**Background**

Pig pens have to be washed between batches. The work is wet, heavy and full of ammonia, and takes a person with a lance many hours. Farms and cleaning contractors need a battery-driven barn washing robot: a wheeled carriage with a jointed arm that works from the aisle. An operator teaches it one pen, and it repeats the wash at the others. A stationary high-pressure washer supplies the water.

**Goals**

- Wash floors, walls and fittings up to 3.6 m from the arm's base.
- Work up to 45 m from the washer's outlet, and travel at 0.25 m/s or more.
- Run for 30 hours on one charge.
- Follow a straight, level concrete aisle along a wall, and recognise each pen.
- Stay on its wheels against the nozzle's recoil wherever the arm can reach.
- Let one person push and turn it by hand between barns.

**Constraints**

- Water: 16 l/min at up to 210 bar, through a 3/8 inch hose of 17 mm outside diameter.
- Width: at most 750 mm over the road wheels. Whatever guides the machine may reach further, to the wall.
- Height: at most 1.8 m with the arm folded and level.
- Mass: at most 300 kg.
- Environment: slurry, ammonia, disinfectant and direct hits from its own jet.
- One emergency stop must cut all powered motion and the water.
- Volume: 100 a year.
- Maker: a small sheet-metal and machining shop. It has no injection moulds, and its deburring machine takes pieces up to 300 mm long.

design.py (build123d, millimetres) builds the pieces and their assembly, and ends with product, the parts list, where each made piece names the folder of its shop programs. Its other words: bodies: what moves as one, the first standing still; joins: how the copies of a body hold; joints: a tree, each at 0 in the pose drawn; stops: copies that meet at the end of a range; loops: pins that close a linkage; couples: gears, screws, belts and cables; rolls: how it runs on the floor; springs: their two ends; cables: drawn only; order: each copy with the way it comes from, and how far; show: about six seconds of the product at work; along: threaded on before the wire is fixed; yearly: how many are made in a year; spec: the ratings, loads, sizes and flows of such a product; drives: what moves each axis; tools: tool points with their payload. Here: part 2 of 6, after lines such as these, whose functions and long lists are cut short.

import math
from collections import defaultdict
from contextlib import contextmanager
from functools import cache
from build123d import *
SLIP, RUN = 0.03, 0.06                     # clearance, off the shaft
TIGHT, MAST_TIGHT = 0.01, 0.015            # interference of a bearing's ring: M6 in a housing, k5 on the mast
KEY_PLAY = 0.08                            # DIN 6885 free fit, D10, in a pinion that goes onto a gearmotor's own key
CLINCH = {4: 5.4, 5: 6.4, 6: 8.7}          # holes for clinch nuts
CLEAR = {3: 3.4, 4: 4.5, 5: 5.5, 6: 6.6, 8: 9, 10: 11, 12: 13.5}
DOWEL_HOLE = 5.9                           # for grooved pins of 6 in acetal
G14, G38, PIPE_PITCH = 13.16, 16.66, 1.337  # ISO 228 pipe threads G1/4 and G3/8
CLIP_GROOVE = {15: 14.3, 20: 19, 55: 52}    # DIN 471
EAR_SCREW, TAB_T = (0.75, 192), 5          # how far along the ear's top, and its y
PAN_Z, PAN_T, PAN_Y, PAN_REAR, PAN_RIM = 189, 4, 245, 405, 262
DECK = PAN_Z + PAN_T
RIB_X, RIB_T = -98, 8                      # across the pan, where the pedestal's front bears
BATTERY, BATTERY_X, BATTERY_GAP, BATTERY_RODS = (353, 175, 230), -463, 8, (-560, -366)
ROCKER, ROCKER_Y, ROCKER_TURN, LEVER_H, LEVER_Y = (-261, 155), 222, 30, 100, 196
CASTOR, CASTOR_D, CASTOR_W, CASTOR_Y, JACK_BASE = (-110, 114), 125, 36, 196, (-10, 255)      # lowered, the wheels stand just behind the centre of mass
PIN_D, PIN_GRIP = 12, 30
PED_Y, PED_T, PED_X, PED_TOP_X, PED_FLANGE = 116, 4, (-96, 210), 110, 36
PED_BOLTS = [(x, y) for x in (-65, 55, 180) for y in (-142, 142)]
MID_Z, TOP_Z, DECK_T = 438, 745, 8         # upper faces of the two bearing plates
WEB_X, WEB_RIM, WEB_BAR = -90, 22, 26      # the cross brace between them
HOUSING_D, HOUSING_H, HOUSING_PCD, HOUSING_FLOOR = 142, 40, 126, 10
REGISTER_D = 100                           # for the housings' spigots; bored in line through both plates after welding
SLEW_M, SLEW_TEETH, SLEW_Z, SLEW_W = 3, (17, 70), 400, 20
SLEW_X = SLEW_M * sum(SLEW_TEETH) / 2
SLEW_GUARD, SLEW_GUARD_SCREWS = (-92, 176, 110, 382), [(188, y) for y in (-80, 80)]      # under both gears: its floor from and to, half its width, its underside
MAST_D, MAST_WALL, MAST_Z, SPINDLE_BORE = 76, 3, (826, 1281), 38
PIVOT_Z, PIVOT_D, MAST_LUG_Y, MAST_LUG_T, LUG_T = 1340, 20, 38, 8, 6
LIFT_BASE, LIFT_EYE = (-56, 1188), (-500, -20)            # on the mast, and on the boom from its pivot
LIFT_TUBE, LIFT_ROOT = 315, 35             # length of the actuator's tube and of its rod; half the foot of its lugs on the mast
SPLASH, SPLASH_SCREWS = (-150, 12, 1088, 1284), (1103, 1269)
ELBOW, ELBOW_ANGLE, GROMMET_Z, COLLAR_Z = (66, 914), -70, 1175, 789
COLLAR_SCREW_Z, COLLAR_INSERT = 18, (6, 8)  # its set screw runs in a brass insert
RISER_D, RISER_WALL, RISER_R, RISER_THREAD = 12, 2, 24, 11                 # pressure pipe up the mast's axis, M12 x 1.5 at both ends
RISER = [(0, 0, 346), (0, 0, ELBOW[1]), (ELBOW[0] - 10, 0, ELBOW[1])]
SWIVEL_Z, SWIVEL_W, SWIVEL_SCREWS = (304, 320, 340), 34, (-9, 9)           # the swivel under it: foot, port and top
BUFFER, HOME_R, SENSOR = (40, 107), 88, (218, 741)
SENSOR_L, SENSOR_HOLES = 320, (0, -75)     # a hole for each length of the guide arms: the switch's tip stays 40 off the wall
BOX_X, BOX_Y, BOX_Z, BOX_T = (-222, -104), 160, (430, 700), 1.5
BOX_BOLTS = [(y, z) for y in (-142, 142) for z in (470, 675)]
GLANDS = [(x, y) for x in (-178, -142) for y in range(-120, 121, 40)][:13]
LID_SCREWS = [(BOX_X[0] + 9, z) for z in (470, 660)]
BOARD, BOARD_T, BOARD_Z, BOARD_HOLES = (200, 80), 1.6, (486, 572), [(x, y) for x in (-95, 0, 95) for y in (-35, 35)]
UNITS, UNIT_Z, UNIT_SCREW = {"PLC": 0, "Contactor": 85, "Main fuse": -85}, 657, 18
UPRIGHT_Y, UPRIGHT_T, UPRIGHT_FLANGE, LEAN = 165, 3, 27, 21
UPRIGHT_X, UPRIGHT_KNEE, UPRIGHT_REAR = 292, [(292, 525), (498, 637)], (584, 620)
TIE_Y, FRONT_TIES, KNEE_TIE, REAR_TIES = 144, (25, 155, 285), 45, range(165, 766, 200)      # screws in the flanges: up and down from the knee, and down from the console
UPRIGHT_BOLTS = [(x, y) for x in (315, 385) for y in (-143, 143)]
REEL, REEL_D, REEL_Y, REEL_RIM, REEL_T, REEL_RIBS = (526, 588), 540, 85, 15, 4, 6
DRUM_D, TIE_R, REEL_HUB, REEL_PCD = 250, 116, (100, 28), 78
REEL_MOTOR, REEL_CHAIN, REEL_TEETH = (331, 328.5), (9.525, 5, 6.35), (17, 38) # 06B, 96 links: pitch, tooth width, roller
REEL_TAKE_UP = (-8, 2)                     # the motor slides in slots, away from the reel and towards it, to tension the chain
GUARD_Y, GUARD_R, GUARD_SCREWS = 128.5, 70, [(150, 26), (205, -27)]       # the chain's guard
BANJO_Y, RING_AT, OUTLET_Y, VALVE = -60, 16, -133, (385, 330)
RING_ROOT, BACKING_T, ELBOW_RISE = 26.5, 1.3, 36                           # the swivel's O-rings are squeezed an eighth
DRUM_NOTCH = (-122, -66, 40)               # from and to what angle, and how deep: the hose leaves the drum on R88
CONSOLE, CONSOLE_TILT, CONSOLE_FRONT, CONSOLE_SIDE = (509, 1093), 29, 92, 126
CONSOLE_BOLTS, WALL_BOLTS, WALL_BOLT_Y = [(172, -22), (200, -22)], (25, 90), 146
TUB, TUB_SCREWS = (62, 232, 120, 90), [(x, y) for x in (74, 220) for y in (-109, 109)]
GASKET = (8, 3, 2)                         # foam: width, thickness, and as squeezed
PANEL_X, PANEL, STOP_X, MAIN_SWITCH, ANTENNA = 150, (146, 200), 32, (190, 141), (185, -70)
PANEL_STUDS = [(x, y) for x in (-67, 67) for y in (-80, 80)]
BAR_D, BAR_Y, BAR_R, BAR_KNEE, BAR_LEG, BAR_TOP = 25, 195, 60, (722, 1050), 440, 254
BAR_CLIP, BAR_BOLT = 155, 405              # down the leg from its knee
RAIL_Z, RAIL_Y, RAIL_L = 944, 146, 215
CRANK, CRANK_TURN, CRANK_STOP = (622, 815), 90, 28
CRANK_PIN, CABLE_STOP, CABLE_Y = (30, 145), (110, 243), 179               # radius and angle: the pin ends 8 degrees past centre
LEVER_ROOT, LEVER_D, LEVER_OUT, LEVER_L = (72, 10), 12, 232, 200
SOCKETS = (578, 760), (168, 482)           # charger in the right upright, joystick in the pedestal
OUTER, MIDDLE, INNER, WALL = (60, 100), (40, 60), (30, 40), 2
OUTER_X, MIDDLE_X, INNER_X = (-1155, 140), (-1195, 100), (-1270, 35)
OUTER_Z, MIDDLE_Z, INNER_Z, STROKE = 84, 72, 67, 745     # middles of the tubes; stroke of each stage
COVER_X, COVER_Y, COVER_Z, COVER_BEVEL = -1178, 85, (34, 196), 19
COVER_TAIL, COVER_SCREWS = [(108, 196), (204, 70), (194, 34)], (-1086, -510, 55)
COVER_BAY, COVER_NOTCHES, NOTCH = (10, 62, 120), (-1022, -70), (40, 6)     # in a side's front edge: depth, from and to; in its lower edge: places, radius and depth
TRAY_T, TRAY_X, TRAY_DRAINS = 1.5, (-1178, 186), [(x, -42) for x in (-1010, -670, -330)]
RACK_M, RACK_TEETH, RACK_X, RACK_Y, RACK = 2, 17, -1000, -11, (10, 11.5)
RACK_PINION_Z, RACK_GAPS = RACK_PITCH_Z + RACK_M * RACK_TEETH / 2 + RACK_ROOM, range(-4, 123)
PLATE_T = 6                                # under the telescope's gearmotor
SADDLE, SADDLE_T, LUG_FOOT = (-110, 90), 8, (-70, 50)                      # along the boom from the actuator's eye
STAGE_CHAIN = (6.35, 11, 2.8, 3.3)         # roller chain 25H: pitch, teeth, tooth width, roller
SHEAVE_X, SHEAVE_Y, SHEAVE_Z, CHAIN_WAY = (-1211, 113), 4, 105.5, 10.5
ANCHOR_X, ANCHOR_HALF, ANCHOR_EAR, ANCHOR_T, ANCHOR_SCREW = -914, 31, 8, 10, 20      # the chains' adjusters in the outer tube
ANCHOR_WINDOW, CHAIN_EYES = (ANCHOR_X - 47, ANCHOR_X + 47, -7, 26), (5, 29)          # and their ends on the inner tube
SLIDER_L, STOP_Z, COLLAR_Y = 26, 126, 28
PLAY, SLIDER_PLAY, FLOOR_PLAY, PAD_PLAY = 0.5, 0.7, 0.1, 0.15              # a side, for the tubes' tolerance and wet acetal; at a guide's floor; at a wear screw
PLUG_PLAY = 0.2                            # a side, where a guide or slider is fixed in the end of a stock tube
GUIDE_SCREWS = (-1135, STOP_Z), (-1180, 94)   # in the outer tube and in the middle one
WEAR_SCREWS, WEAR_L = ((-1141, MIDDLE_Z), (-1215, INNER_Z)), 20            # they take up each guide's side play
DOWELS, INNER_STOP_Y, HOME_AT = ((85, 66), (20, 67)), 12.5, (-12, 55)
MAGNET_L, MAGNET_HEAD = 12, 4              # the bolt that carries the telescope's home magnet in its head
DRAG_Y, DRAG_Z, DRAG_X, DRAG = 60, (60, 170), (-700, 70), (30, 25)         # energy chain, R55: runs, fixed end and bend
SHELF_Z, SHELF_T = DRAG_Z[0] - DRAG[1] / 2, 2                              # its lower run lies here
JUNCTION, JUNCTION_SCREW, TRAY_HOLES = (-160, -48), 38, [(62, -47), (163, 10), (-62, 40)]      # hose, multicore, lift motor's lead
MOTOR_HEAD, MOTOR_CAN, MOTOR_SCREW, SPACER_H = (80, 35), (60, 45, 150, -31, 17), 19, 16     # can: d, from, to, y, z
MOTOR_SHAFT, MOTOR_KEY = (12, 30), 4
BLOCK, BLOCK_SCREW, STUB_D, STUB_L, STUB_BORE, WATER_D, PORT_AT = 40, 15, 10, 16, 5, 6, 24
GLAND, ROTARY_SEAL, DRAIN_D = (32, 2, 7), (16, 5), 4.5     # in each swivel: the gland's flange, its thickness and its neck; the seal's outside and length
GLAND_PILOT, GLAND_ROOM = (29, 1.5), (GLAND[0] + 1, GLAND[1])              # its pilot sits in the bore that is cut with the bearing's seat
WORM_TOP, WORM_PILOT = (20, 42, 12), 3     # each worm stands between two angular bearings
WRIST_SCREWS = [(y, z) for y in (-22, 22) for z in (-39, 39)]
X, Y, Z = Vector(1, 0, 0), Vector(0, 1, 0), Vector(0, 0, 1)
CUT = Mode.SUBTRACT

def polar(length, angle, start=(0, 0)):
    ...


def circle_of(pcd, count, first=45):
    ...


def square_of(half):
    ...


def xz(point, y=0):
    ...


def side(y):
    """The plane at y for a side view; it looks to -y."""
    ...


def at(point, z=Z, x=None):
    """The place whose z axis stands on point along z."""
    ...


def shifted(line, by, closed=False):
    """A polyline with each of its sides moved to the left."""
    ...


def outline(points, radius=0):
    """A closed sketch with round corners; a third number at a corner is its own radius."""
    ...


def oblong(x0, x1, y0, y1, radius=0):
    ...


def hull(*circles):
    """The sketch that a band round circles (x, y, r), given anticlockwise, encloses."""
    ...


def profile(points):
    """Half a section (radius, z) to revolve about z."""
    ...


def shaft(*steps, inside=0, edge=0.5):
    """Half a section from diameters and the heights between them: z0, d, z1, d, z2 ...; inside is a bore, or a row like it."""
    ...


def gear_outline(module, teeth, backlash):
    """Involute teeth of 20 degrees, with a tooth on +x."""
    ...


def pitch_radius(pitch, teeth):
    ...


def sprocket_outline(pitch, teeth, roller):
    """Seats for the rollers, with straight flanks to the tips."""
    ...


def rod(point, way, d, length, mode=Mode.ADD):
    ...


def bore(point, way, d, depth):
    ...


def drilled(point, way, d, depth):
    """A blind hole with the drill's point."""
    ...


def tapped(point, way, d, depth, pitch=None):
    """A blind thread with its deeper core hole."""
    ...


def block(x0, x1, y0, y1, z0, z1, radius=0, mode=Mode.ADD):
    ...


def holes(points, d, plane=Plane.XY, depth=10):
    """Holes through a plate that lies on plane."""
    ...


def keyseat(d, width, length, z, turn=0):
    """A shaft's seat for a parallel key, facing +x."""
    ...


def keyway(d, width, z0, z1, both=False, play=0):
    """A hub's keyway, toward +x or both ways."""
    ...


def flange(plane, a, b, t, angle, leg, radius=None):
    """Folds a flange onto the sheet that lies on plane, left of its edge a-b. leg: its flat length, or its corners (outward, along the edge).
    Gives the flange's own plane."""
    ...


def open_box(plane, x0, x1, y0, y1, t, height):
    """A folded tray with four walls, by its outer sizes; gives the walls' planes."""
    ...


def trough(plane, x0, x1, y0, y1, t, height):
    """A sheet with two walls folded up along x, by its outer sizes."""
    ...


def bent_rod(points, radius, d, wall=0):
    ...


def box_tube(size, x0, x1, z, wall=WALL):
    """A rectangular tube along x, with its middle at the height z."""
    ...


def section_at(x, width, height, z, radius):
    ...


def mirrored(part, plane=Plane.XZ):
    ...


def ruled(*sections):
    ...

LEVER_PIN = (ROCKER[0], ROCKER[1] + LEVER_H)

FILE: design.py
@cache
def make_battery_bar():
    with BuildPart() as bar:
        block(BATTERY_RODS[0] - 40, BATTERY_RODS[1] + 40, -30, 30, 0, 5, 8)
        holes([(x, 0) for x in BATTERY_RODS], CLEAR[8])
    return bar.part


# ---------------------------------------------------------------- transport wheels
@cache
def make_rocker_lug():
    x, z = ROCKER
    with BuildPart() as lug:
        extrude(outline([(x - 34, PAN_Z), (x - 15, z - 17, 14), (x + 15, z - 17, 14), (x + 34, PAN_Z)]), 5)
        holes([ROCKER], CLEAR[10])
    return lug.part


def bush_tube(half):
    with BuildPart() as tube:
        revolve(shaft(-half, 30, half, inside=22, edge=0), Axis.Z)
    return tube.part


@cache
def make_rocker_tube():
    return bush_tube(ROCKER_Y)


@cache
def make_rocker_pin():
    half = ROCKER_Y + 2
    with BuildPart() as pin:
        revolve(shaft(-half, PIVOT_D, half, edge=1), Axis.Z)
        for s in (-1, 1):
            tapped((0, 0, s * half), -s * Z, 10, 17)
    return pin.part


@cache
def make_rocker_arm():
    with BuildPart() as arm:
        extrude(hull((*ROCKER, 23), (*CASTOR, 22)), 5)
        holes([ROCKER], 30.2)
        holes([CASTOR], 12.3)
    return arm.part


@cache
def make_rocker_lever():
    with BuildPart() as lever:
        extrude(hull((*ROCKER, 23), (*LEVER_PIN, 14)), 8)
        holes([ROCKER], 30.2)
        holes([LEVER_PIN], PIN_D + 0.3)
    return lever.part


@cache
def make_jack_lug():
    """Its long foot spreads the jack's thrust over the pan."""
    x, z = JACK_BASE
    with BuildPart() as lug:
        extrude(outline([(RIB_X, DECK), (x + 110, DECK), (x + 110, DECK + 12), (x + 10, z + 14, 12), (x - 14, z + 14, 12), (x - 14, DECK + 30, 4), (RIB_X, DECK + 20)]), 8)
        holes([JACK_BASE], PIN_D + 0.3)
    return lug.part


@cache
def make_transport_wheel():
    with BuildPart() as wheel:
        revolve(shaft(-CASTOR_W / 2, CASTOR_D, CASTOR_W / 2, inside=18.2, edge=3), Axis.Z)
    return wheel.part


@cache
def make_clevis_pin():
    with BuildPart() as pin:
        revolve(shaft(-PIN_GRIP - 4.5, PIN_D - RUN, -PIN_GRIP - 1.35, 9, -PIN_GRIP - 0.2, PIN_D - RUN, 0, 18, 3), Axis.Z)
    return pin.part


# ================================================================ pedestal and mast, under the hood
LOWER_Z, UPPER_Z = MID_Z + HOUSING_FLOOR, TOP_Z + HOUSING_FLOOR              # where the bearings stand
LOWER_BEARING, UPPER_BEARING, GEAR_SEAT, SLEW_KEY = (60, 110, 22), (70, 110, 20), 55, (12, 40, 424)
SLEW_BOLTS = [(SLEW_X + x, y) for x, y in square_of(35)]
BOX_BACK = Plane((BOX_X[1], 0, 0), x_dir=-Y, z_dir=-X)
BOARD_AT = [Plane(BOX_BACK.from_local_coords((0, z, 8)), x_dir=-Y, z_dir=-X) for z in BOARD_Z]
UNIT_SCREWS = [(-y + s * UNIT_SCREW, UNIT_Z) for y in UNITS.values() for s in (-1, 1)]


@cache
def make_pedestal_side_left():
    (x0, x1), low, top, plane = PED_X, DECK + 2 * PED_T, TOP_Z - DECK_T, side(-PED_Y)
    windows = [[(-62, 235), (176, 235), (176, 380), (-62, 380)], [(-62, 470), (120, 470), (-62, 660)], [(-20, 703), (86, 703), (140, 545)]]
    with BuildPart() as plate:
        extrude(plane * outline([(x0, low), (x1, low), (x1, MID_Z + 7), (PED_TOP_X, top), (x0, top)]), PED_T)
        flange(plane, (x0 + 6, low), (x1, low), PED_T, 90, PED_FLANGE)
        flange(plane, (x0, BOX_Z[1]), (x0, BOX_Z[0] + 10), PED_T, 90, PED_FLANGE)
        for corners in windows:
            extrude(plane * outline(corners, 10), PED_T, mode=CUT)
        holes([p for p in PED_BOLTS if p[1] < 0], CLEAR[8], Plane.XY.offset(DECK), PED_T)
        holes([(-y, z) for y, z in BOX_BOLTS if y < 0], CLINCH[6], BOX_BACK.offset(-PED_T), PED_T)
        holes([SOCKETS[1]], 16.2, plane)
    return plate.part


@cache
def make_pedestal_side_right():
    return mirrored(make_pedestal_side_left())


@cache
def make_pedestal_web():
    """Seen from the rear. With the boom slewed across, its diagonals carry the 2.7 kN between the two bearings."""
    z0, z1 = MID_Z, TOP_Z - DECK_T
    corners = [(-PED_Y, z0), (PED_Y, z0), (PED_Y, z1), (-PED_Y, z1)]
    with BuildPart() as web:
        extrude(outline(corners), PED_T)
        for a, b in zip(corners, corners[1:] + corners[:1]):
            extrude(outline(shifted([a, b, (0, (z0 + z1) / 2)], [WEB_RIM, WEB_BAR / 2, WEB_BAR / 2], True), 8), PED_T, mode=CUT)
    return web.part


@cache
def make_swivel_post():
    """Holds the mast's swivel against turning; the riser's spring takes up what it stands off the axis."""
    with BuildPart() as post:
        extrude(outline([(-26, DECK), (26, DECK), (18, SWIVEL_Z[1] + 12, 5), (-18, SWIVEL_Z[1] + 12, 5)]), PED_T)
        holes([(x, SWIVEL_Z[1]) for x in SWIVEL_SCREWS], CLEAR[5])
    return post.part


def bearing_plate(x1, half):
    block(PED_X[0], x1, -half, half, 0, DECK_T)
    holes([(0, 0)], REGISTER_D)
    holes(circle_of(HOUSING_PCD, 4), CLEAR[8])


@cache
def make_top_plate():
    with BuildPart() as plate:
        bearing_plate(PED_TOP_X, PED_Y + PED_T)
        holes([(BUFFER[0], s * BUFFER[1]) for s in (-1, 1)], 6)
    return plate.part


@cache
def make_middle_plate():
    with BuildPart() as plate:
        bearing_plate(PED_X[1], PED_Y)
        holes([(SLEW_X, 0)], 44)
        holes(SLEW_BOLTS, CLEAR[8])
        holes([(0, HOME_R)], 8)
        holes(SLEW_GUARD_SCREWS, 5)
    return plate.part


@cache
def make_bearing_housing():
    with BuildPart() as housing:
        revolve(shaft(-4, REGISTER_D - RUN, 0, HOUSING_D, HOUSING_H, inside=(-4, REGISTER_D - 6, HOUSING_FLOOR, LOWER_BEARING[1] - MAST_TIGHT, HOUSING_H), edge=1), Axis.Z)
        for x, y in circle_of(HOUSING_PCD, 4):
            tapped((x, y, 0), Z, 8, 14)
            tapped((x, y, HOUSING_H), -Z, 6, 11)
    return housing.part


@cache
def make_sensor_stub():
    with BuildPart() as stub:
        revolve(shaft(0, 16, SENSOR[0] - PED_TOP_X), Axis.Z)
        tapped((0, 0, SENSOR[0] - PED_TOP_X), -Z, 8, 17)
    return stub.part


@cache
def make_sensor_arm():
    with BuildPart() as arm:
        box_tube((20, 20), min(SENSOR_HOLES) - 20, SENSOR_L, 10, 1.5)
        holes([(x, 0) for x in SENSOR_HOLES], CLEAR[8], depth=20)
        bore((40, 0, 10), -Y, 10, 10)
    return arm.part


@cache
def make_mast_spindle():
    top = MAST_Z[0]
    with BuildPart() as spindle:
        revolve(shaft(SLEW_Z - 14, GEAR_SEAT - RUN, SLEW_Z - 2.1, CLIP_GROOVE[GEAR_SEAT], SLEW_Z, GEAR_SEAT - RUN, LOWER_Z, LOWER_BEARING[0] + MAST_TIGHT, LOWER_Z + LOWER_BEARING[2], 68,
                      UPPER_Z - 3, UPPER_BEARING[0] + MAST_TIGHT, COLLAR_Z - 1, MAST_D, top, MAST_D - 2 * MAST_WALL - 0.2, top + 24, inside=SPINDLE_BORE, edge=1), Axis.Z)
        keyseat(GEAR_SEAT, *SLEW_KEY)
    return spindle.part


@cache
def make_mast_tube():
    with BuildPart() as tube:
        revolve(shaft(MAST_Z[0], MAST_D, MAST_Z[1], inside=MAST_D - 2 * MAST_WALL, edge=0), Axis.Z)
        bore((0, 0, ELBOW[1]), polar(1, ELBOW_ANGLE), RISER_D + 0.2, MAST_D)
        bore((0, 0, GROMMET_Z), X, 18, MAST_D)
        for z in SPLASH_SCREWS:
            bore((0, 0, z), -X, 9, MAST_D)                                       # for rivet nuts M6
    return tube.part


@cache
def make_mast_riser():
    """One length from the swivel to the elbow, welded where it leaves the mast's wall: both its joints lie outside the mast."""
    with BuildPart() as pipe:
        bent_rod(RISER, RISER_R, RISER_D, RISER_WALL)
    return pipe.part


@cache
def make_mast_cap():
    with BuildPart() as cap:
        rod((0, 0, 0), Z, MAST_D - 1, 3)
    return cap.part


@cache
def make_mast_lug():
    with BuildPart() as lug:
        extrude(outline([(-22, -110, 3), (22, -110, 3), (22, 22, 20), (-22, 22, 20)]), MAST_LUG_T)
        holes([(0, 0)], PIVOT_D)
    return lug.part


@cache
def make_lift_lug():
    (x, z), root = LIFT_BASE, -math.sqrt((MAST_D / 2) ** 2 - (PIN_GRIP / 2 - LUG_T) ** 2)
    with BuildPart() as lug:
        extrude(outline([(root, z - LIFT_ROOT), (root, z + LIFT_ROOT), (x - 15, z + 13, 12), (x - 15, z - 13, 12)]), LUG_T)
        holes([LIFT_BASE], PIN_D + 0.3)
    return lug.part


@cache
def make_splash_plate():
    """Keeps the jet off the hose loop."""
    y0, y1, z0, z1 = SPLASH
    with BuildPart() as plate:
        block(y0, y1, z0, z1, 0, 2, 3)
        block(-PIN_GRIP / 2 - 6, y1 + 10, LIFT_BASE[1] - LIFT_ROOT - 6, LIFT_BASE[1] + LIFT_ROOT + 6, 0, 2, 3, CUT)
        holes([(0, z) for z in SPLASH_SCREWS], CLEAR[6])
    return plate.part


@cache
def make_mast_collar():
    with BuildPart() as collar:
        revolve(shaft(0, 112, 7, 96, 31, inside=MAST_D + 0.1, edge=2), Axis.Z)
        bore((0, 0, COLLAR_SCREW_Z), X, COLLAR_INSERT[0], 50)
    return collar.part


@cache
def make_slew_gear():
    top = LOWER_Z - SLEW_Z
    with BuildPart() as gear:
        extrude(gear_outline(SLEW_M, SLEW_TEETH[1], 0.15), SLEW_W)
        rod((0, 0, SLEW_W), Z, 74, top - SLEW_W)
        revolve(shaft(0, GEAR_SEAT, top, edge=-0.5), Axis.Z, mode=CUT)
        keyway(GEAR_SEAT, SLEW_KEY[0], 0, top)
        holes(circle_of(132, 8, 22.5), 25, depth=SLEW_W)
        bore((0, HOME_R, SLEW_W), -Z, 6.1, 3)
    return gear.part


@cache
def make_slew_pinion():
    top = MID_Z - SLEW_Z - 1
    with BuildPart() as pinion:
        extrude(gear_outline(SLEW_M, SLEW_TEETH[0], 0.15), SLEW_W)
        rod((0, 0, SLEW_W), Z, 38, top - SLEW_W)
        revolve(shaft(0, 20, top, edge=-0.5), Axis.Z, mode=CUT)
        keyway(20, 6, 0, top, play=KEY_PLAY)
    return pinion.part


@cache
def make_slew_guard():
    """Keeps fingers out of the slew gears from below and behind. Its slot lets it slide in past the riser."""
    (x0, x1, half, low), t = SLEW_GUARD, BOX_T
    floor, rise = Plane.XY.offset(low), MID_Z - DECK_T - low - 4 * t
    with BuildPart() as guard:
        extrude(floor * oblong(x0, x1, -half, half), t)
        wall = flange(floor, (x1, -half), (x1, half), t, 90, rise)
        flange(wall, (rise, 0), (rise, 2 * half), t, -90, 16)
        extrude(floor * hull((x0 - 20, 0, 15), (0, 0, 15)), t, mode=CUT)
        holes(SLEW_GUARD_SCREWS, CLEAR[5], Plane.XY.offset(MID_Z - DECK_T - t), t)
    return guard.part


@cache
def make_driver_box():
    """Back, floor and roof; its two ends are welded on all round."""
    with BuildPart() as box:
        trough(BOX_BACK, BOX_T - BOX_Y, BOX_Y - BOX_T, *BOX_Z, BOX_T, BOX_X[1] - BOX_X[0])
        holes(BOX_BOLTS, CLEAR[6], BOX_BACK, BOX_T)
        holes([(x, z + y) for z in BOARD_Z for x, y in BOARD_HOLES], 4.2, BOX_BACK, BOX_T)
        holes(UNIT_SCREWS, CLEAR[4], BOX_BACK, BOX_T)
        holes(GLANDS, 16.2, Plane.XY.offset(BOX_Z[0]), BOX_T)
    return box.part


@cache
def make_box_end():
    (x0, x1), (z0, z1) = BOX_X, BOX_Z
    with BuildPart() as end:
        extrude(outline([(x0, z0), (x1, z0, 2 * BOX_T), (x1, z1, 2 * BOX_T), (x0, z1)]), BOX_T)
        holes(LID_SCREWS, CLINCH[5])
    return end.part


LID_FACE, LID_Z = Plane((BOX_X[0] - GASKET[2] - BOX_T, 0, 0), x_dir=Y, z_dir=X), (BOX_Z[0] - 3, BOX_Z[1] + 3)


@cache
def make_box_lid():
    with BuildPart() as lid:
        open_box(LID_FACE, -BOX_Y - BOX_T, BOX_Y + BOX_T, LID_Z[0] - BOX_T, LID_Z[1] + BOX_T, BOX_T, 22)
        holes(LID_SCREWS, CLEAR[5], side(BOX_Y + BOX_T), 2 * (BOX_Y + BOX_T))
    return lid.part


@cache
def make_drive_board():
    """Four H-bridges, each with its fuse and current sense."""
    with BuildPart() as board:
        block(-BOARD[0] / 2, BOARD[0] / 2, -BOARD[1] / 2, BOARD[1] / 2, 0, BOARD_T)
        holes(BOARD_HOLES, 3.2)
    return board.part


# ================================================================ reel and console
UP_LEG = Vector(math.sin(math.radians(LEAN)), 0, math.cos(math.radians(LEAN)))      # along the uprights, and square to them
BACK = Y.cross(UP_LEG)
DESK = Plane(xz(CONSOLE), x_dir=xz(polar(1, -CONSOLE_TILT)), z_dir=xz(polar(1, 90 - CONSOLE_TILT)))
CONSOLE_L = (4 - (DESK.from_local_coords((0, 0, -4)) - xz(UPRIGHT_REAR)).dot(BACK)) / DESK.x_dir.dot(BACK)
WALL_TOP = DESK.from_local_coords((CONSOLE_L, 0, -4)) + BACK * 4               # on the outside of the console's rear wall
RAIL_ROOT = xz(UPRIGHT_KNEE[1]) + UP_LEG * ((RAIL_Z - UPRIGHT_KNEE[1][1]) / UP_LEG.Z) - BACK * 2 * UPRIGHT_T
REEL_RUN, REEL_FACE = xz(REEL) - xz(REEL_MOTOR), REEL_Y + REEL_T               # the chain's way from the motor to the reel
REEL_PORT = REEL_RUN.normalized().rotate(Axis.Y, -150)
BAR_CLIP_AT = lambda s: at(xz(BAR_KNEE, s * BAR_Y) - UP_LEG * BAR_CLIP, UP_LEG, BACK * s)
CLIP_HOLES = [(x, -22) for x in (-11, 11)]
CLIP_SCREWS, BAR_FOOT = [xz(BAR_KNEE) - UP_LEG * (BAR_CLIP - z) + BACK * x for x, z in CLIP_HOLES], xz(BAR_KNEE) - UP_LEG * BAR_BOLT
HANDLEBAR = [xz(BAR_KNEE, s * BAR_Y) + v for s in (-1, 1) for v in (-UP_LEG * BAR_LEG, Vector(), -BACK * BAR_TOP)[::-s]]
GUARD_RAIL = [RAIL_ROOT + Y * s * RAIL_Y + BACK * v for s in (-1, 1) for v in (15, -RAIL_L)[::-s]]
CLUTCH_LEVER = [xz(polar(*LEVER_ROOT), y) + UP_LEG * up for y, up in ((1, 0), (LEVER_OUT - UPRIGHT_Y, 0), (LEVER_OUT - UPRIGHT_Y, LEVER_L))]
STOP_SCREW, ADJUSTER = polar(CRANK_STOP, 180, CRANK), polar(*CABLE_STOP, CRANK)
GUARD_AT = Plane(at(xz(REEL_MOTOR, GUARD_Y), Y, REEL_RUN))


def flange_screws():
    """Place and outward way of each screw in the left upright's flanges; inside, each holds a mount for cable ties."""
    shin, knee = (xz(p, -TIE_Y) for p in UPRIGHT_KNEE)
    down, out = (shin - knee).normalized(), 2 * UPRIGHT_T
    return [*((knee + UP_LEG * up - BACK * out, -BACK) for up in FRONT_TIES), (knee + down * KNEE_TIE + Y.cross(down) * out, Y.cross(down)),
            *((WALL_TOP - UP_LEG * low - Y * TIE_Y - BACK * 2, BACK) for low in REAR_TIES)]


@cache
def upright():
    """What both uprights share, as the left one."""
    def on_edge(point, plane, by):
        p = xz(point) - UP_LEG * ((plane.to_local_coords(xz(point)).Z - by) / UP_LEG.dot(plane.z_dir))
        return Vector(p.X, p.Z)
    t, plane, up = UPRIGHT_T, side(UPRIGHT_T - UPRIGHT_Y), Vector(UP_LEG.X, UP_LEG.Z)
    foot, heel = Vector(UPRIGHT_X, DECK + 2 * t), on_edge(UPRIGHT_REAR, Plane.XY, DECK + 2 * t)
    rear, front, shin, knee = on_edge(UPRIGHT_REAR, DESK, -4.5), on_edge(UPRIGHT_KNEE[1], DESK, -4.5), *(Vector(*p) for p in UPRIGHT_KNEE)
    with BuildPart() as plate:
        extrude(plane * outline([tuple(p)[:2] for p in (foot, heel, rear, front, knee, shin)]), t)
        flange(plane, foot, (PAN_REAR, foot.Y), t, -90, UPRIGHT_FLANGE + 3)
        for a, b, start, end in ((heel + up * 15, rear - up * 4, 0, 0), (front - up * 6, knee + up * 8, 0, 6), (knee + (shin - knee).normalized() * 8, shin, 6, 0)):
            flange(plane, a, b, t, -90, [(UPRIGHT_FLANGE, start), (UPRIGHT_FLANGE, (b - a).length - end)])
        holes([p for p in UPRIGHT_BOLTS if p[1] < 0], CLEAR[8], Plane.XY.offset(DECK), t)
        holes([REEL], CLEAR[12], plane)
        bore(RAIL_ROOT - Y * RAIL_Y, BACK, CLEAR[8], t)
        for down in WALL_BOLTS:
            bore(WALL_TOP - UP_LEG * down - Y * WALL_BOLT_Y, -BACK, CLINCH[6], 2 + t)
        holes([(p.X, p.Z) for p in (*(DESK.from_local_coords((x, 0, z)) for x, z in CONSOLE_BOLTS), BAR_FOOT)], CLINCH[6], plane)
        holes([(p.X, p.Z) for p in CLIP_SCREWS], CLEAR[6], plane)
        for point, way in flange_screws():
            bore(point, -way, CLEAR[5], t)
    return plate.part


@cache
def make_upright_left():
    with BuildPart() as plate:
        add(upright())
        holes([(VALVE[0], VALVE[1] + z) for z in (-18, 18)], CLEAR[5], side(UPRIGHT_T - UPRIGHT_Y))
    return plate.part


@cache
def make_upright_right():
    plane, run = side(UPRIGHT_Y), X.get_angle(REEL_RUN)
    with BuildPart() as plate:
        add(mirrored(upright()))
        holes([SOCKETS[0]], 16.2, plane)
        for (x, z), d in (((0, 0), 16.2), *((p, CLEAR[5]) for p in square_of(MOTOR_SCREW))):
            extrude(plane * hull(*((*polar(end, run, (REEL_MOTOR[0] + x, REEL_MOTOR[1] + z)), d / 2) for end in REEL_TAKE_UP)), UPRIGHT_T, mode=CUT)
        holes([(p.X, p.Z) for p in map(GUARD_AT.from_local_coords, GUARD_SCREWS)], CLEAR[5], plane)
        holes([CRANK, STOP_SCREW, ADJUSTER], CLEAR[6], plane)
    return plate.part


@cache
def make_chain_guard():
    """Over the reel's chain, from the motor along x. Its slot lets it slide off past both shafts."""
    span, r, corner = REEL_RUN.length, GUARD_R, GUARD_R * math.tan(math.pi / 8)
    edge = [Vector(*p) for p in ((-15, -r), (span + corner, -r), (span + r, -corner), (span + r, corner), (span + corner, r), (-15, r))]
    with BuildPart() as guard:
        extrude(outline([tuple(p)[:2] for p in edge]), BOX_T)
        for a, b in zip(edge, edge[1:]):
            flange(Plane.XY, a + (b - a).normalized(), b - (b - a).normalized(), BOX_T, -90, 22)
        extrude(hull((-30, 0, 15), (span, 0, 15)), BOX_T, mode=CUT)
        holes(GUARD_SCREWS, CLINCH[5])
    return guard.part


@cache
def make_console_top():
    """In the desk's own place: x runs down the slope, and the top is z = 0."""
    under, half = Plane.XY.offset(-2), UPRIGHT_Y - 2
    corners = [Vector(0, CONSOLE_FRONT), Vector(0, -CONSOLE_FRONT), Vector(CONSOLE_SIDE, -half), Vector(CONSOLE_L, -half), Vector(CONSOLE_L, half), Vector(CONSOLE_SIDE, half)]
    folds = [(90, 14, 1, 1), (90, 14, 1, 28), (90, 32, 3, 1), (90 + LEAN - CONSOLE_TILT, 110, 1, 1), (90, 32, 1, 3), (90, 14, 28, 1)]     # angle, leg, and the gap at each end
    with BuildPart() as top:
        extrude(under * outline([tuple(c)[:2] for c in corners]), 2)
        for a, b, (angle, leg, start, end) in zip(corners, corners[1:] + corners[:1], folds):
            flange(under, a + (b - a).normalized() * start, b - (b - a).normalized() * end, 2, -angle, leg)
        block(PANEL_X - PANEL[0] / 2 + 11.5, PANEL_X + PANEL[0] / 2 - 11.5, 11.5 - PANEL[1] / 2, PANEL[1] / 2 - 11.5, -2, 0, 2, CUT)
        holes([(PANEL_X + x, y) for x, y in PANEL_STUDS], CLEAR[4], under, 2)
        holes([(STOP_X, 0), MAIN_SWITCH], 22.3, under, 2)
        holes(TUB_SCREWS, CLEAR[5], under, 2)
        holes(CONSOLE_BOLTS, CLEAR[6], side(UPRIGHT_Y + 2), 2 * UPRIGHT_Y + 4)
        for point in (WALL_TOP - UP_LEG * down + Y * s * WALL_BOLT_Y for down in WALL_BOLTS for s in (-1, 1)):
            bore(DESK.to_local_coords(point), DESK.to_local_coords(point - BACK) - DESK.to_local_coords(point), CLEAR[6], 2)
    return top.part


TUB_FLOOR, TUB_GLAND = Plane.XY.offset(-2 - TUB[3]), (185, 75)
TUB_GROMMETS = [(Vector(TUB[0], 0, -35), -X), (Vector(MAIN_SWITCH[0], TUB[2], -35), Y)]      # leads of the stop button and the main switch


@cache
def make_console_box():
    """Floor and sides; front and rear are welded on, and the rim presses into a gasket under the desk."""
    with BuildPart() as box:
        trough(TUB_FLOOR, TUB[0] + BOX_T, TUB[1] - BOX_T, -TUB[2], TUB[2], BOX_T, TUB[3] - GASKET[2])
        holes(TUB_SCREWS, CLEAR[5], TUB_FLOOR, BOX_T)
        holes([ANTENNA, TUB_GLAND], 16.2, TUB_FLOOR, BOX_T)
        bore(TUB_GROMMETS[1][0], -Y, 10, BOX_T)
    return box.part


@cache
def make_console_box_rear():
    half, low, rim = TUB[2], TUB_FLOOR.origin.Z, -2 - GASKET[2]
    with BuildPart() as end:
        extrude(outline([(-half, low, 2 * BOX_T), (half, low, 2 * BOX_T), (half, rim), (-half, rim)]), BOX_T)
    return end.part


@cache
def make_console_box_front():
    point = TUB_GROMMETS[0][0]
    with BuildPart() as end:
        add(make_console_box_rear())
        holes([(point.Y, point.Z)], 10)
    return end.part


@cache
def make_handlebar():
    with BuildPart() as bar:
        bent_rod(HANDLEBAR, BAR_R, BAR_D, 2)
        bore(BAR_FOOT - Y * (BAR_Y + BAR_D), Y, CLEAR[6], 2 * (BAR_Y + BAR_D))
    return bar.part


@cache
def make_handlebar_clip():
    back = BAR_Y - UPRIGHT_Y - 6
    with BuildPart() as clip:
        extrude(outline([(-21, -back), (21, -back), (21, 21, 12), (-21, 21, 12)]), 3)
        flange(Plane.XY, (-21, -back), (21, -back), 3, -90, 30)
        holes([(0, 0)], BAR_D + 0.3)
        holes(CLIP_HOLES, CLINCH[6], side(-back))
    return clip.part


@cache
def make_guard_rail():
    with BuildPart() as rail:
        bent_rod(GUARD_RAIL, 24, 8)
    return rail.part


@cache
def make_clutch_crank():
    """Turned back, its pin passes centre and the cable holds it there. A screw's head in the curved slot stops it both ways."""
    with BuildPart() as crank:
        extrude(hull((0, 0, 42), (*polar(*LEVER_ROOT), 14)), 5)
        with BuildSketch():
            SlotArc(Edge.make_three_point_arc(*(polar(CRANK_STOP, 180 + a) for a in (0.4, CRANK_TURN / 2, CRANK_TURN - 0.4))), 10.4)
        extrude(amount=5, mode=CUT)
        holes([(0, 0)], 8.3)
        holes([polar(*CRANK_PIN)], 6)
        holes([polar(*LEVER_ROOT)], LEVER_D + 0.2)
    return crank.part


@cache
def make_clutch_lever():
    with BuildPart() as lever:
        bent_rod(CLUTCH_LEVER, 24, LEVER_D)
    return lever.part

@cache
def flange_form(inset=0, rim=REEL_RIM):
    """A reel flange before it is hollowed: the hose's face is z = 0, and the ribs and the rim stand outward."""
    r, lean = REEL_D / 2 - inset * 1.06, 0.35
    with BuildPart() as form:
        revolve(profile([(0, inset), (r - lean * (REEL_RIM - inset), inset, 10 - inset), (r + lean * (rim - REEL_RIM), rim), (0, rim)]), Axis.Z)
        grown = lambda z, by: Plane.XY.offset(z + inset) * hull((72, 0, by + inset * 0.24), (238, 0, by + inset * 0.24))
        add([ruled(grown(-1, 13), grown(4, 3)).rotate(Axis.Z, 360 * k / REEL_RIBS) for k in range(REEL_RIBS)], mode=CUT)
    return form.part


@cache
def make_reel_flange():
    with BuildPart() as disc:
        add(flange_form())
        add(flange_form(REEL_T, REEL_RIM + 5), mode=CUT)
        holes([(0, 0)], 48)
        holes(circle_of(REEL_PCD, 4), CLEAR[6])
        holes(circle_of(2 * TIE_R, 4), CLEAR[8])
    return disc.part


@cache
def make_reel_drum():
    """The hose leaves through the long notch, which also lets a spanner reach its swivel nut."""
    first, last, depth = DRUM_NOTCH
    with BuildPart() as drum:
        revolve(shaft(-REEL_Y, DRUM_D, REEL_Y, inside=DRUM_D - 10, edge=0), Axis.Z)
        extrude(Plane.XY.offset(-REEL_Y) * outline([(0, 0), polar(DRUM_D, first), polar(DRUM_D, last)]), depth, mode=CUT)
    return drum.part


@cache
def make_reel_hub():
    d, length = REEL_HUB
    with BuildPart() as hub:
        revolve(shaft(0, d, length, inside=(0, 47 - TIGHT, 15, 38, length), edge=1), Axis.Z)
        for x, y in circle_of(REEL_PCD, 4):
            tapped((x, y, 0), Z, 6, 12)
            tapped((x, y, length), -Z, 6, 9)
    return hub.part


@cache
def make_reel_shaft():
    """It stands still; the water comes in between its two O-rings, each with a backing ring outside it, and leaves beside the left upright. A plug shuts its bore."""
    half, seat, d = UPRIGHT_Y - UPRIGHT_T, REEL_FACE + 3, 30 - RUN
    near, far = RING_AT - 1.4, RING_AT + 1.5 + BACKING_T
    grooves = [size for y0, y1, root in ((-far, -near, RING_ROOT), (-4, 4, 24), (near, far, RING_ROOT)) for size in (BANJO_Y + y0, root, BANJO_Y + y1, d)]
    with BuildPart() as bar:
        revolve(shaft(-half, 25, -seat, d, *grooves, seat, 25, half, edge=1), Axis.Z)
        bore((0, 0, -half), Z, 10.3, half + BANJO_Y + 4)
        for s, depth in ((-1, 25), (1, 16)):
            tapped((0, 0, s * half), -s * Z, 12, depth)
        bore((0, 0, BANJO_Y), X, WATER_D, 15)
        bore((12.5, 0, OUTLET_Y), -X, G14, 7.2)
        drilled((12.5, 0, OUTLET_Y), -X, 11.8, 10.5)
    return bar.part


@cache
def make_reel_swivel():
    """Its spigot passes through the flange and centres it in the hub's bearing seat."""
    with BuildPart() as swivel:
        revolve(shaft(-REEL_FACE - 2.5, 47 - SLIP, -REEL_Y, REEL_HUB[0], 6 - REEL_Y, 58, BANJO_Y + 24, inside=30, edge=1), Axis.Z)
        revolve(profile([(15, BANJO_Y - 12), (15.75, BANJO_Y - 9), (15.75, BANJO_Y + 9), (15, BANJO_Y + 12)]), Axis.Z, mode=CUT)      # an O-ring passes the port here uncut
        holes(circle_of(REEL_PCD, 4), CLEAR[6], Plane.XY.offset(-REEL_Y), 6)
        bore((0, 0, BANJO_Y), X, G38, 30)
    return swivel.part


@cache
def make_reel_sprocket():
    with BuildPart() as sprocket:
        extrude(sprocket_outline(REEL_CHAIN[0], REEL_TEETH[1], REEL_CHAIN[2]), REEL_CHAIN[1])
        holes([(0, 0)], 40)
        holes(circle_of(REEL_PCD, 4), CLEAR[6])
    return sprocket.part


# ================================================================ boom and telescope
OUTER_TOP, MIDDLE_TOP, BEVEL_Z = OUTER_Z + OUTER[1] / 2, MIDDLE_Z + MIDDLE[1] / 2, COVER_Z[0] + COVER_BEVEL
STOPS_X = (MIDDLE_X[1] + SLIDER_L + 2.5, MIDDLE_X[1] - STROKE - 2.5)
CROSS_BOLTS = [*((x, STOP_Z) for x in STOPS_X), GUIDE_SCREWS[0]]
HOME_TIP = MIDDLE_X[1] + SLIDER_L + MAGNET_HEAD + 2
INNER_STOP = (INNER_X[1] - STROKE - 2, INNER_STOP_Y)
JUNCTION_SCREWS = [(JUNCTION[0] + x, JUNCTION[1]) for x in (-JUNCTION_SCREW, JUNCTION_SCREW)]
SHEAVE_R, SADDLE_Z = pitch_radius(*STAGE_CHAIN[:2]), COVER_Z[0] - SADDLE_T
ANCHOR_Z = round(SHEAVE_Z + SHEAVE_R, 1)
ANCHOR_SCREWS = [(ANCHOR_X + x, ANCHOR_Z) for x in (-ANCHOR_SCREW, ANCHOR_SCREW)]
DRAG_SCREWS, DRAG_FOOT = [(DRAG_Y, DRAG_Z[1] + z) for z in (-17, 17)], [(DRAG_X[0] + x, DRAG_Y) for x in (-12, 12)]


def cover_screws(up=-1):
    """Place and outward way of each screw in the lower (-1) or upper (1) bevels of the boom's sides."""
    y, z = (COVER_Y - 9, BEVEL_Z - 9) if up < 0 else (COVER_Y - COVER_BEVEL + 6, COVER_Z[1] - 6)
    return [(Vector(x, s * y, z), Vector(0, s, up).normalized()) for s in (-1, 1) for x in COVER_SCREWS]


@cache
def make_outer_tube():
    with BuildPart() as tube:
        box_tube(OUTER, *OUTER_X, OUTER_Z)
        block(RACK_X - 26, RACK_X + 26, -40, RACK_Y + 9, RACK_PINION_Z - 15, OUTER_TOP, 6, CUT)      # the pinion's way to the rack
        block(*ANCHOR_WINDOW, OUTER_TOP - WALL, OUTER_TOP, 6, CUT)                                   # to the chains' adjusters
        holes(CROSS_BOLTS, CLEAR[5], side(OUTER[0] / 2), OUTER[0])
        holes(ANCHOR_SCREWS, CLEAR[5], side(OUTER[0] / 2), WALL)
        holes(WEAR_SCREWS[:1], CLEAR[8], side(OUTER[0] / 2), OUTER[0])
    return tube.part


@cache
def make_boom_tray():
    floor = Plane.XY.offset(COVER_Z[0] - TRAY_T)
    half = COVER_Y - BEVEL_Z - math.sqrt(2) + floor.origin.Z - 2 * TRAY_T * math.tan(math.pi / 8)
    with BuildPart() as tray:
        extrude(floor * oblong(*TRAY_X, -half, half), TRAY_T)
        flange(floor, (TRAY_X[0], -half), (TRAY_X[1], -half), TRAY_T, 45, 25)
        flange(floor, (TRAY_X[1], half), (TRAY_X[0], half), TRAY_T, 45, 25)
        extrude(floor * oblong(-46, 46, -42, 42, 3), TRAY_T, mode=CUT)
        extrude(floor * oblong(LIFT_EYE[0] + SADDLE[0] - 6, LIFT_EYE[0] + SADDLE[1] + 6, -OUTER[0] / 2 - 6, OUTER[0] / 2 + 6, 8), TRAY_T, mode=CUT)
        holes(TRAY_HOLES[:1], 16.2, floor, TRAY_T)
        holes(TRAY_HOLES[1:], 16, floor, TRAY_T)
        holes(JUNCTION_SCREWS, CLEAR[4], floor, TRAY_T)
        holes(TRAY_DRAINS, 14, floor, TRAY_T)
        for point, way in cover_screws():
            bore(point, -way, CLINCH[4], 3)
    return tray.part


@cache
def make_chain_shelf():
    """Along the outer tube's right side."""
    y = OUTER[0] / 2
    with BuildPart() as shelf:
        block(DRAG_X[0] - 25, DRAG_X[1] + 30, y, DRAG_Y + 7, 0, SHELF_T)
        block(-75, 45, y - 10, DRAG_Y - 14, 0, SHELF_T, 3, CUT)                 # round the boom's lug and the lift motor's lead
        holes(DRAG_FOOT, CLINCH[4])
    return shelf.part


@cache
def make_boom_lug():
    with BuildPart() as lug:
        extrude(outline([(-21, -22, 20), (21, -22, 20), (40, 45, 10), (40, 80, 5), (-40, 80, 5), (-40, 45, 10)]), LUG_T)
        holes([(0, 0)], 30.2)
    return lug.part


@cache
def make_pivot_boss():
    return bush_tube(OUTER[0] / 2 + LUG_T)


@cache
def make_pivot_pin():
    half = MAST_LUG_Y + MAST_LUG_T
    with BuildPart() as pin:
        revolve(shaft(-half, PIVOT_D - SLIP, half, edge=1), Axis.Z)
        for s in (-1, 1):
            tapped((0, 0, s * half), -s * Z, 8, 15)
    return pin.part


@cache
def make_rod_lug():
    x, z = LIFT_EYE
    x0, x1 = (x + end for end in LUG_FOOT)
    with BuildPart() as lug:
        extrude(outline([(x0, SADDLE_Z), (x0, SADDLE_Z - 5), (x - 34, SADDLE_Z - 16, 12), (x - 10, z - 15, 12), (x + 12, z - 15, 12), (x + 22, SADDLE_Z - 14, 8), (x1, SADDLE_Z - 5), (x1, SADDLE_Z)]), LUG_T)
        holes([LIFT_EYE], PIN_D + 0.3)
    return lug.part


@cache
def make_lift_saddle():
    """Welded along both corners of the outer tube, it leads the actuator's force past the thin floor into the side walls."""
    with BuildPart() as saddle:
        block(*SADDLE, -OUTER[0] / 2, OUTER[0] / 2, 0, SADDLE_T, 12)
    return saddle.part


@cache
def make_home_tab():
    """Across the outer tube's rear mouth, for the telescope's home switch."""
    with BuildPart() as tab:
        block(-OUTER[0] / 2, OUTER[0] / 2, HOME_AT[1] - 11, HOME_AT[1] + 11, 0, TAB_T, 2)
        holes([HOME_AT], 8)
    return tab.part


@cache
def make_chain_anchor():
    """Screwed inside the outer tube's right wall. Each ear holds one chain's bolt, whose nuts tension and time the inner stage."""
    wall, tip, outer, inner = OUTER[0] / 2 - WALL, SHEAVE_Y - 7, ANCHOR_HALF, ANCHOR_HALF - ANCHOR_EAR
    half = [(inner, wall - 13, 3), (inner, tip), (outer, tip), (outer, wall)]
    with BuildPart() as anchor:
        extrude(outline([*half, *((-p[0], *p[1:]) for p in half[::-1])]), ANCHOR_T)
        bore((-outer, SHEAVE_Y, ANCHOR_T / 2), X, CLEAR[5], 2 * outer)
        for x in (-ANCHOR_SCREW, ANCHOR_SCREW):
            tapped((x, wall, ANCHOR_T / 2), -Y, 5, 9)
    return anchor.part


@cache
def make_chain_lug():
    """On the inner tube's tail; a connecting link pins each chain to it."""
    x0, x1, low, z = CHAIN_EYES[0] - 3, CHAIN_EYES[1] + 3, INNER_Z + INNER[1] / 2, 2 * SHEAVE_Z - ANCHOR_Z
    with BuildPart() as lug:
        extrude(outline([(x0, low), (x1, low), (x1, z + 3.5, 2), (x0, z + 3.5, 2)]), 4)
        holes([(x, z) for x in CHAIN_EYES], 2.4)
    return lug.part


@cache
def make_motor_plate():
    """Carries the telescope's gearmotor."""
    with BuildPart() as plate:
        block(-40, 40, -45, 30, 0, PLATE_T, 5)
        holes([(0, 0)], 17)
        holes(square_of(MOTOR_SCREW), 5)
    return plate.part


@cache
def make_middle_tube():
    with BuildPart() as tube:
        box_tube(MIDDLE, *MIDDLE_X, MIDDLE_Z)
        holes([GUIDE_SCREWS[1]], CLEAR[4], side(MIDDLE[0] / 2), MIDDLE[0])
        holes([DOWELS[0]], 6, side(MIDDLE[0] / 2), MIDDLE[0])
        holes([INNER_STOP], 4, Plane.XY.offset(MIDDLE_TOP - WALL))
    return tube.part


@cache
def make_inner_tube():
    with BuildPart() as tube:
        box_tube(INNER, *INNER_X, INNER_Z)
        holes([DOWELS[1]], 6, side(INNER[0] / 2), INNER[0])
    return tube.part


@cache
def make_rack():
    """Its pitch line is z = 0, and a gap lies at x = 0."""
    pitch, slope = math.pi * RACK_M, math.tan(math.radians(20))
    flanks = [(pitch / 4 + 0.05 + slope * z, z) for z in (RACK_M, -1.25 * RACK_M)]
    teeth = [(k * pitch + s * x, z) for k in RACK_GAPS for s in (-1, 1) for x, z in flanks[::-s]]
    x0, x1, low = (RACK_GAPS[0] - 0.5) * pitch, (RACK_GAPS[-1] + 0.5) * pitch, RACK_M - RACK[1]
    with BuildPart() as rack:
        extrude(side(RACK[0] / 2) * outline([(x0, low), (x0, RACK_M), *teeth, (x1, RACK_M), (x1, low)]), RACK[0])
    return rack.part


@cache
def make_rack_pinion():
    with BuildPart() as pinion:
        rod((0, 0, 0), Z, 26, 12)
        extrude(Plane.XY.offset(12) * gear_outline(RACK_M, RACK_TEETH, 0.1), RACK[0])
        revolve(shaft(0, MOTOR_SHAFT[0], 12 + RACK[0], edge=-0.5), Axis.Z, mode=CUT)
        keyway(MOTOR_SHAFT[0], MOTOR_KEY, 0, 12 + RACK[0], play=KEY_PLAY)
        bore((0, 0, 6), -X, 5, 13)
    return pinion.part


def plug(size, x0, x1, z, play=0):
    """What fills a tube of that size. One that slides has a groove for the tube's seam, which lies at the bottom; one that is fixed bears on the tube's floor."""
    gap, middle = (play, z) if play else (PLUG_PLAY, z - PLUG_PLAY)
    extrude(section_at(x0, size[0] - 2 * WALL - 2 * gap, size[1] - 2 * WALL - 2 * gap, middle, WALL + 0.5), x1 - x0)
    if play:
        bore((x0, 0, z - size[1] / 2 + WALL + play - 4.5), X, 12, x1 - x0)


def window(size, x0, x1, z):
    """What a tube of that size slides through; its weight keeps it on the floor."""
    extrude(section_at(x0, size[0] + 2 * PLAY, size[1] + 2 * PLAY, z + PLAY - FLOOR_PLAY, 2 * WALL + FLOOR_PLAY), x1 - x0, mode=CUT)


def chain_way(x0, x1, z0, z1):
    extrude(Plane.YZ.offset(x0) * oblong(SHEAVE_Y - CHAIN_WAY / 2, SHEAVE_Y + CHAIN_WAY / 2, z0, z1, 4.2), x1 - x0, mode=CUT)


@cache
def make_outer_guide():
    x = OUTER_X[0]
    with BuildPart() as guide:
        extrude(section_at(x - 8, *OUTER, OUTER_Z, 2 * WALL), 8)
        plug(OUTER, x, x + 32, OUTER_Z)
        window(MIDDLE, x - 8, x + 32, MIDDLE_Z)
        extrude(Plane.YZ.offset(x - 8) * oblong(-17.5, 17.5, MIDDLE_Z, STOP_Z - 5, 4.2), 40, mode=CUT)       # rack and chain pass here
        holes([GUIDE_SCREWS[0]], CLEAR[5], side(OUTER[0] / 2), OUTER[0])
        holes(WEAR_SCREWS[:1], 8, side(OUTER[0] / 2), OUTER[0])
    return guide.part


@cache
def make_middle_guide():
    """The middle stage's collar: it guides the inner tube, holds a sheave, and its shelf bears the energy chain."""
    x, shelf, edge = MIDDLE_X[0], DRAG_Z[1] - DRAG[1] / 2 - 0.3, DRAG_Y + DRAG[0] / 2 + 3
    with BuildPart() as guide:
        extrude(Plane.YZ.offset(x - 40) * outline([(-COLLAR_Y, 36, 4), (COLLAR_Y, 36, 4), (COLLAR_Y, shelf - 40, 10), (edge, shelf - 14, 4), (edge, shelf, 4), (36, shelf, 4), (20, 122, 6), (-COLLAR_Y, 122, 4)]), 40)
        plug(MIDDLE, x, x + 25, MIDDLE_Z)
        window(INNER, x - 40, x + 25, INNER_Z)
        chain_way(x - 40, x + 25, INNER_Z, 130)
        holes([(SHEAVE_X[0], SHEAVE_Z)], DOWEL_HOLE, side(40), 68)
        holes([GUIDE_SCREWS[1]], 4, side(MIDDLE[0] / 2), MIDDLE[0])
        holes(WEAR_SCREWS[1:], 8, side(COLLAR_Y), 2 * COLLAR_Y)
    return guide.part


@cache
def make_middle_slider():
    x = MIDDLE_X[1]
    with BuildPart() as slider:
        plug(OUTER, x, x + SLIDER_L, OUTER_Z, SLIDER_PLAY)
        plug(MIDDLE, x - 30, x, MIDDLE_Z)
        chain_way(x - 30, x + SLIDER_L, 86, 124)
        holes([DOWELS[0], (SHEAVE_X[1], SHEAVE_Z)], DOWEL_HOLE, side(OUTER[0] / 2), OUTER[0])
        tapped((x + SLIDER_L, *HOME_AT), -X, 6, MAGNET_L + 2)                   # for the home magnet
    return slider.part


@cache
def make_inner_slider():
    x, end = INNER_X[1], MIDDLE_X[1] - 30
    with BuildPart() as slider:
        plug(MIDDLE, x, end, MIDDLE_Z, PLAY)
        plug(INNER, x - 28, x, INNER_Z)
        chain_way(x, end, 87, 110)
        holes([DOWELS[1]], DOWEL_HOLE, side(MIDDLE[0] / 2), MIDDLE[0])
    return slider.part


COVER_TOP, COVER_FLANK, COVER_BEND = Plane.XY.offset(COVER_Z[1] - 1), side(1 - COVER_Y), 2 * math.tan(math.pi / 8)      # COVER_BEND: from a corner to where its bend starts


def tail_x(z):
    (x0, z0), (x1, z1) = COVER_TAIL[:2] if z > COVER_TAIL[1][1] else COVER_TAIL[1:]
    return x0 + (x1 - x0) * (z - z0) / (z1 - z0)


@cache
def make_boom_cover():
    """The roof; the two sides lap over its bevels."""
    top, leg = COVER_Z[1], 15
    half, (l0, l1) = COVER_Y - COVER_BEVEL - math.sqrt(2) - COVER_BEND, (tail_x(z) - COVER_X for z in (top, top - leg / math.sqrt(2)))
    with BuildPart() as cover:
        block(COVER_X, COVER_X + l0, -half, 0, top - 1, top)
        flange(COVER_TOP, (COVER_X, -half), (COVER_X + l0, -half), 1, -45, [(leg, 0), (leg, l1)])
        mirror(about=Plane.XZ)
        for point, way in cover_screws(1):
            bore(point, -way, CLINCH[4], 3)
    return cover.part


@cache
def make_boom_side_left():
    low, high, (bay, z0, z1), (r, deep) = BEVEL_Z + COVER_BEND, COVER_Z[1] - COVER_BEVEL - COVER_BEND, COVER_BAY, NOTCH
    l0, l1, l2, l3 = (tail_x(z) - COVER_X for z in (COVER_Z[0], low, high, COVER_Z[1] - 1))
    front = [(COVER_X, z1, 10), (COVER_X + bay, z1 - 15, 10), (COVER_X + bay, z0 + 10, 10), (COVER_X, z0, 6)]
    with BuildPart() as panel:
        extrude(COVER_FLANK * outline([(COVER_X, low), (COVER_X + l1, low), COVER_TAIL[1], (COVER_X + l2, high), (COVER_X, high), *front]), 1)
        flange(COVER_FLANK, (COVER_X + l2, high), (COVER_X, high), 1, -45, [(24.5, l2 - l3), (24.5, l2)])
        lower = flange(COVER_FLANK, (COVER_X, low), (COVER_X + l1, low), 1, -45, [(24, 0), (24, l0)])
        holes([(24 + r - deep, x - COVER_X) for x in COVER_NOTCHES], 2 * r, lower, 1)
        for point, way in cover_screws() + cover_screws(1):
            bore(point, -way, CLEAR[4], 2)
    return panel.part


@cache
def make_boom_side_right():
    return mirrored(make_boom_side_left())


TAIL_SLOPE = (xz(COVER_TAIL[1]) - xz(COVER_TAIL[0])).normalized()
TAIL_FACE = Plane(xz(COVER_TAIL[0]) - X * 2.5, x_dir=TAIL_SLOPE, z_dir=TAIL_SLOPE.cross(Y))


@cache
def make_tail_cap():
    along = lambda z: (z - COVER_Z[1]) / TAIL_SLOPE.Z
    half, fold, top = COVER_Y - 1, along(COVER_TAIL[1][1] + 1), along(COVER_Z[1] - 1.7)
    lower = (xz(COVER_TAIL[2]) - xz(COVER_TAIL[1])).normalized()
    edge = [(top, half - COVER_BEVEL - 1), (along(COVER_Z[1] - COVER_BEVEL - 2.5), half), (fold, half)]
    with BuildPart() as cap:
        extrude(TAIL_FACE * outline([*edge, *((x, -y) for x, y in edge[::-1])]), 1, dir=TAIL_FACE.z_dir)
        flange(TAIL_FACE, (fold, -half), (fold, half), 1, -TAIL_SLOPE.get_angle(lower), [(16, 0), (37, 20.4), (37, 2 * half - 20.4), (16, 2 * half)])
    return cap.part


# ================================================================ wrist and lance
@cache
def make_wrist_plate():
    """Seen along the boom: y across, z up."""
    low, high = INNER_Z - 50, DRAG_Z[1] + 25
    with BuildPart() as plate:
        extrude(outline([(-32, low), (34, low), (DRAG_Y + 22, 120), (DRAG_Y + 22, high), (DRAG_Y - 22, high), (26, 118), (-32, 118)], 5), 6)
        holes([(y, INNER_Z + z) for y, z in WRIST_SCREWS], CLEAR[6])
        holes(DRAG_SCREWS, CLEAR[4])
        block(DRAG_Y - 15, DRAG_Y + 15, DRAG_Z[1] - 10, DRAG_Z[1] + 10, 0, 6, 3, CUT)      # wider than the chain's mouth: no lead touches steel, and the hose's straight end passes
    return plate.part


def worm_housing(box):
    """The output lies along y, the worm stands along z, and the cover is on the -y face. What a swivel's seal lets by leaves through the drain, before the sealed bearing."""
    (y0, y1), (z0, z1), a, (_, foot, width) = box["y"], box["z"], box["a"], box["foot"]
    extrude(side(y1) * oblong(*box["x"], z0, z1, 5), y1 - y0)
    bore((0, y0, 0), Y, box["room"], box["hub"] - y0)
    bore((0, box["hub"], 0), Y, box["right"][1] - TIGHT, box["right"][2])
    bore((0, 0, 0), Y, GLAND_PILOT[0], y1)
    bore((0, y1, 0), -Y, *GLAND_ROOM)
    bore((0, box["hub"] + box["right"][2] + 3.5, 0), box["drain"], DRAIN_D, 60)
    bore((a, 0, z1), -Z, WORM_TOP[1], WORM_PILOT + 0.5)
    bore((a, 0, z1), -Z, foot + 1, z1 - z0 - 10 - width)
    bore((a, 0, z1), -Z, foot - TIGHT, z1 - z0 - 10)
    bore((a, 0, z0 + 10), -Z, foot - 5, 1.5)
    for point in circle_of(box["screw"][1], 4):
        tapped(xz(point, y0), Y, box["screw"][0], 9)
    for point in square_of(BLOCK_SCREW):
        tapped(xz(point, y1), -Y, 5, 11)
    for x, y in square_of(MOTOR_SCREW):
        tapped((a + x, y, z1), -Z, 5, 11)
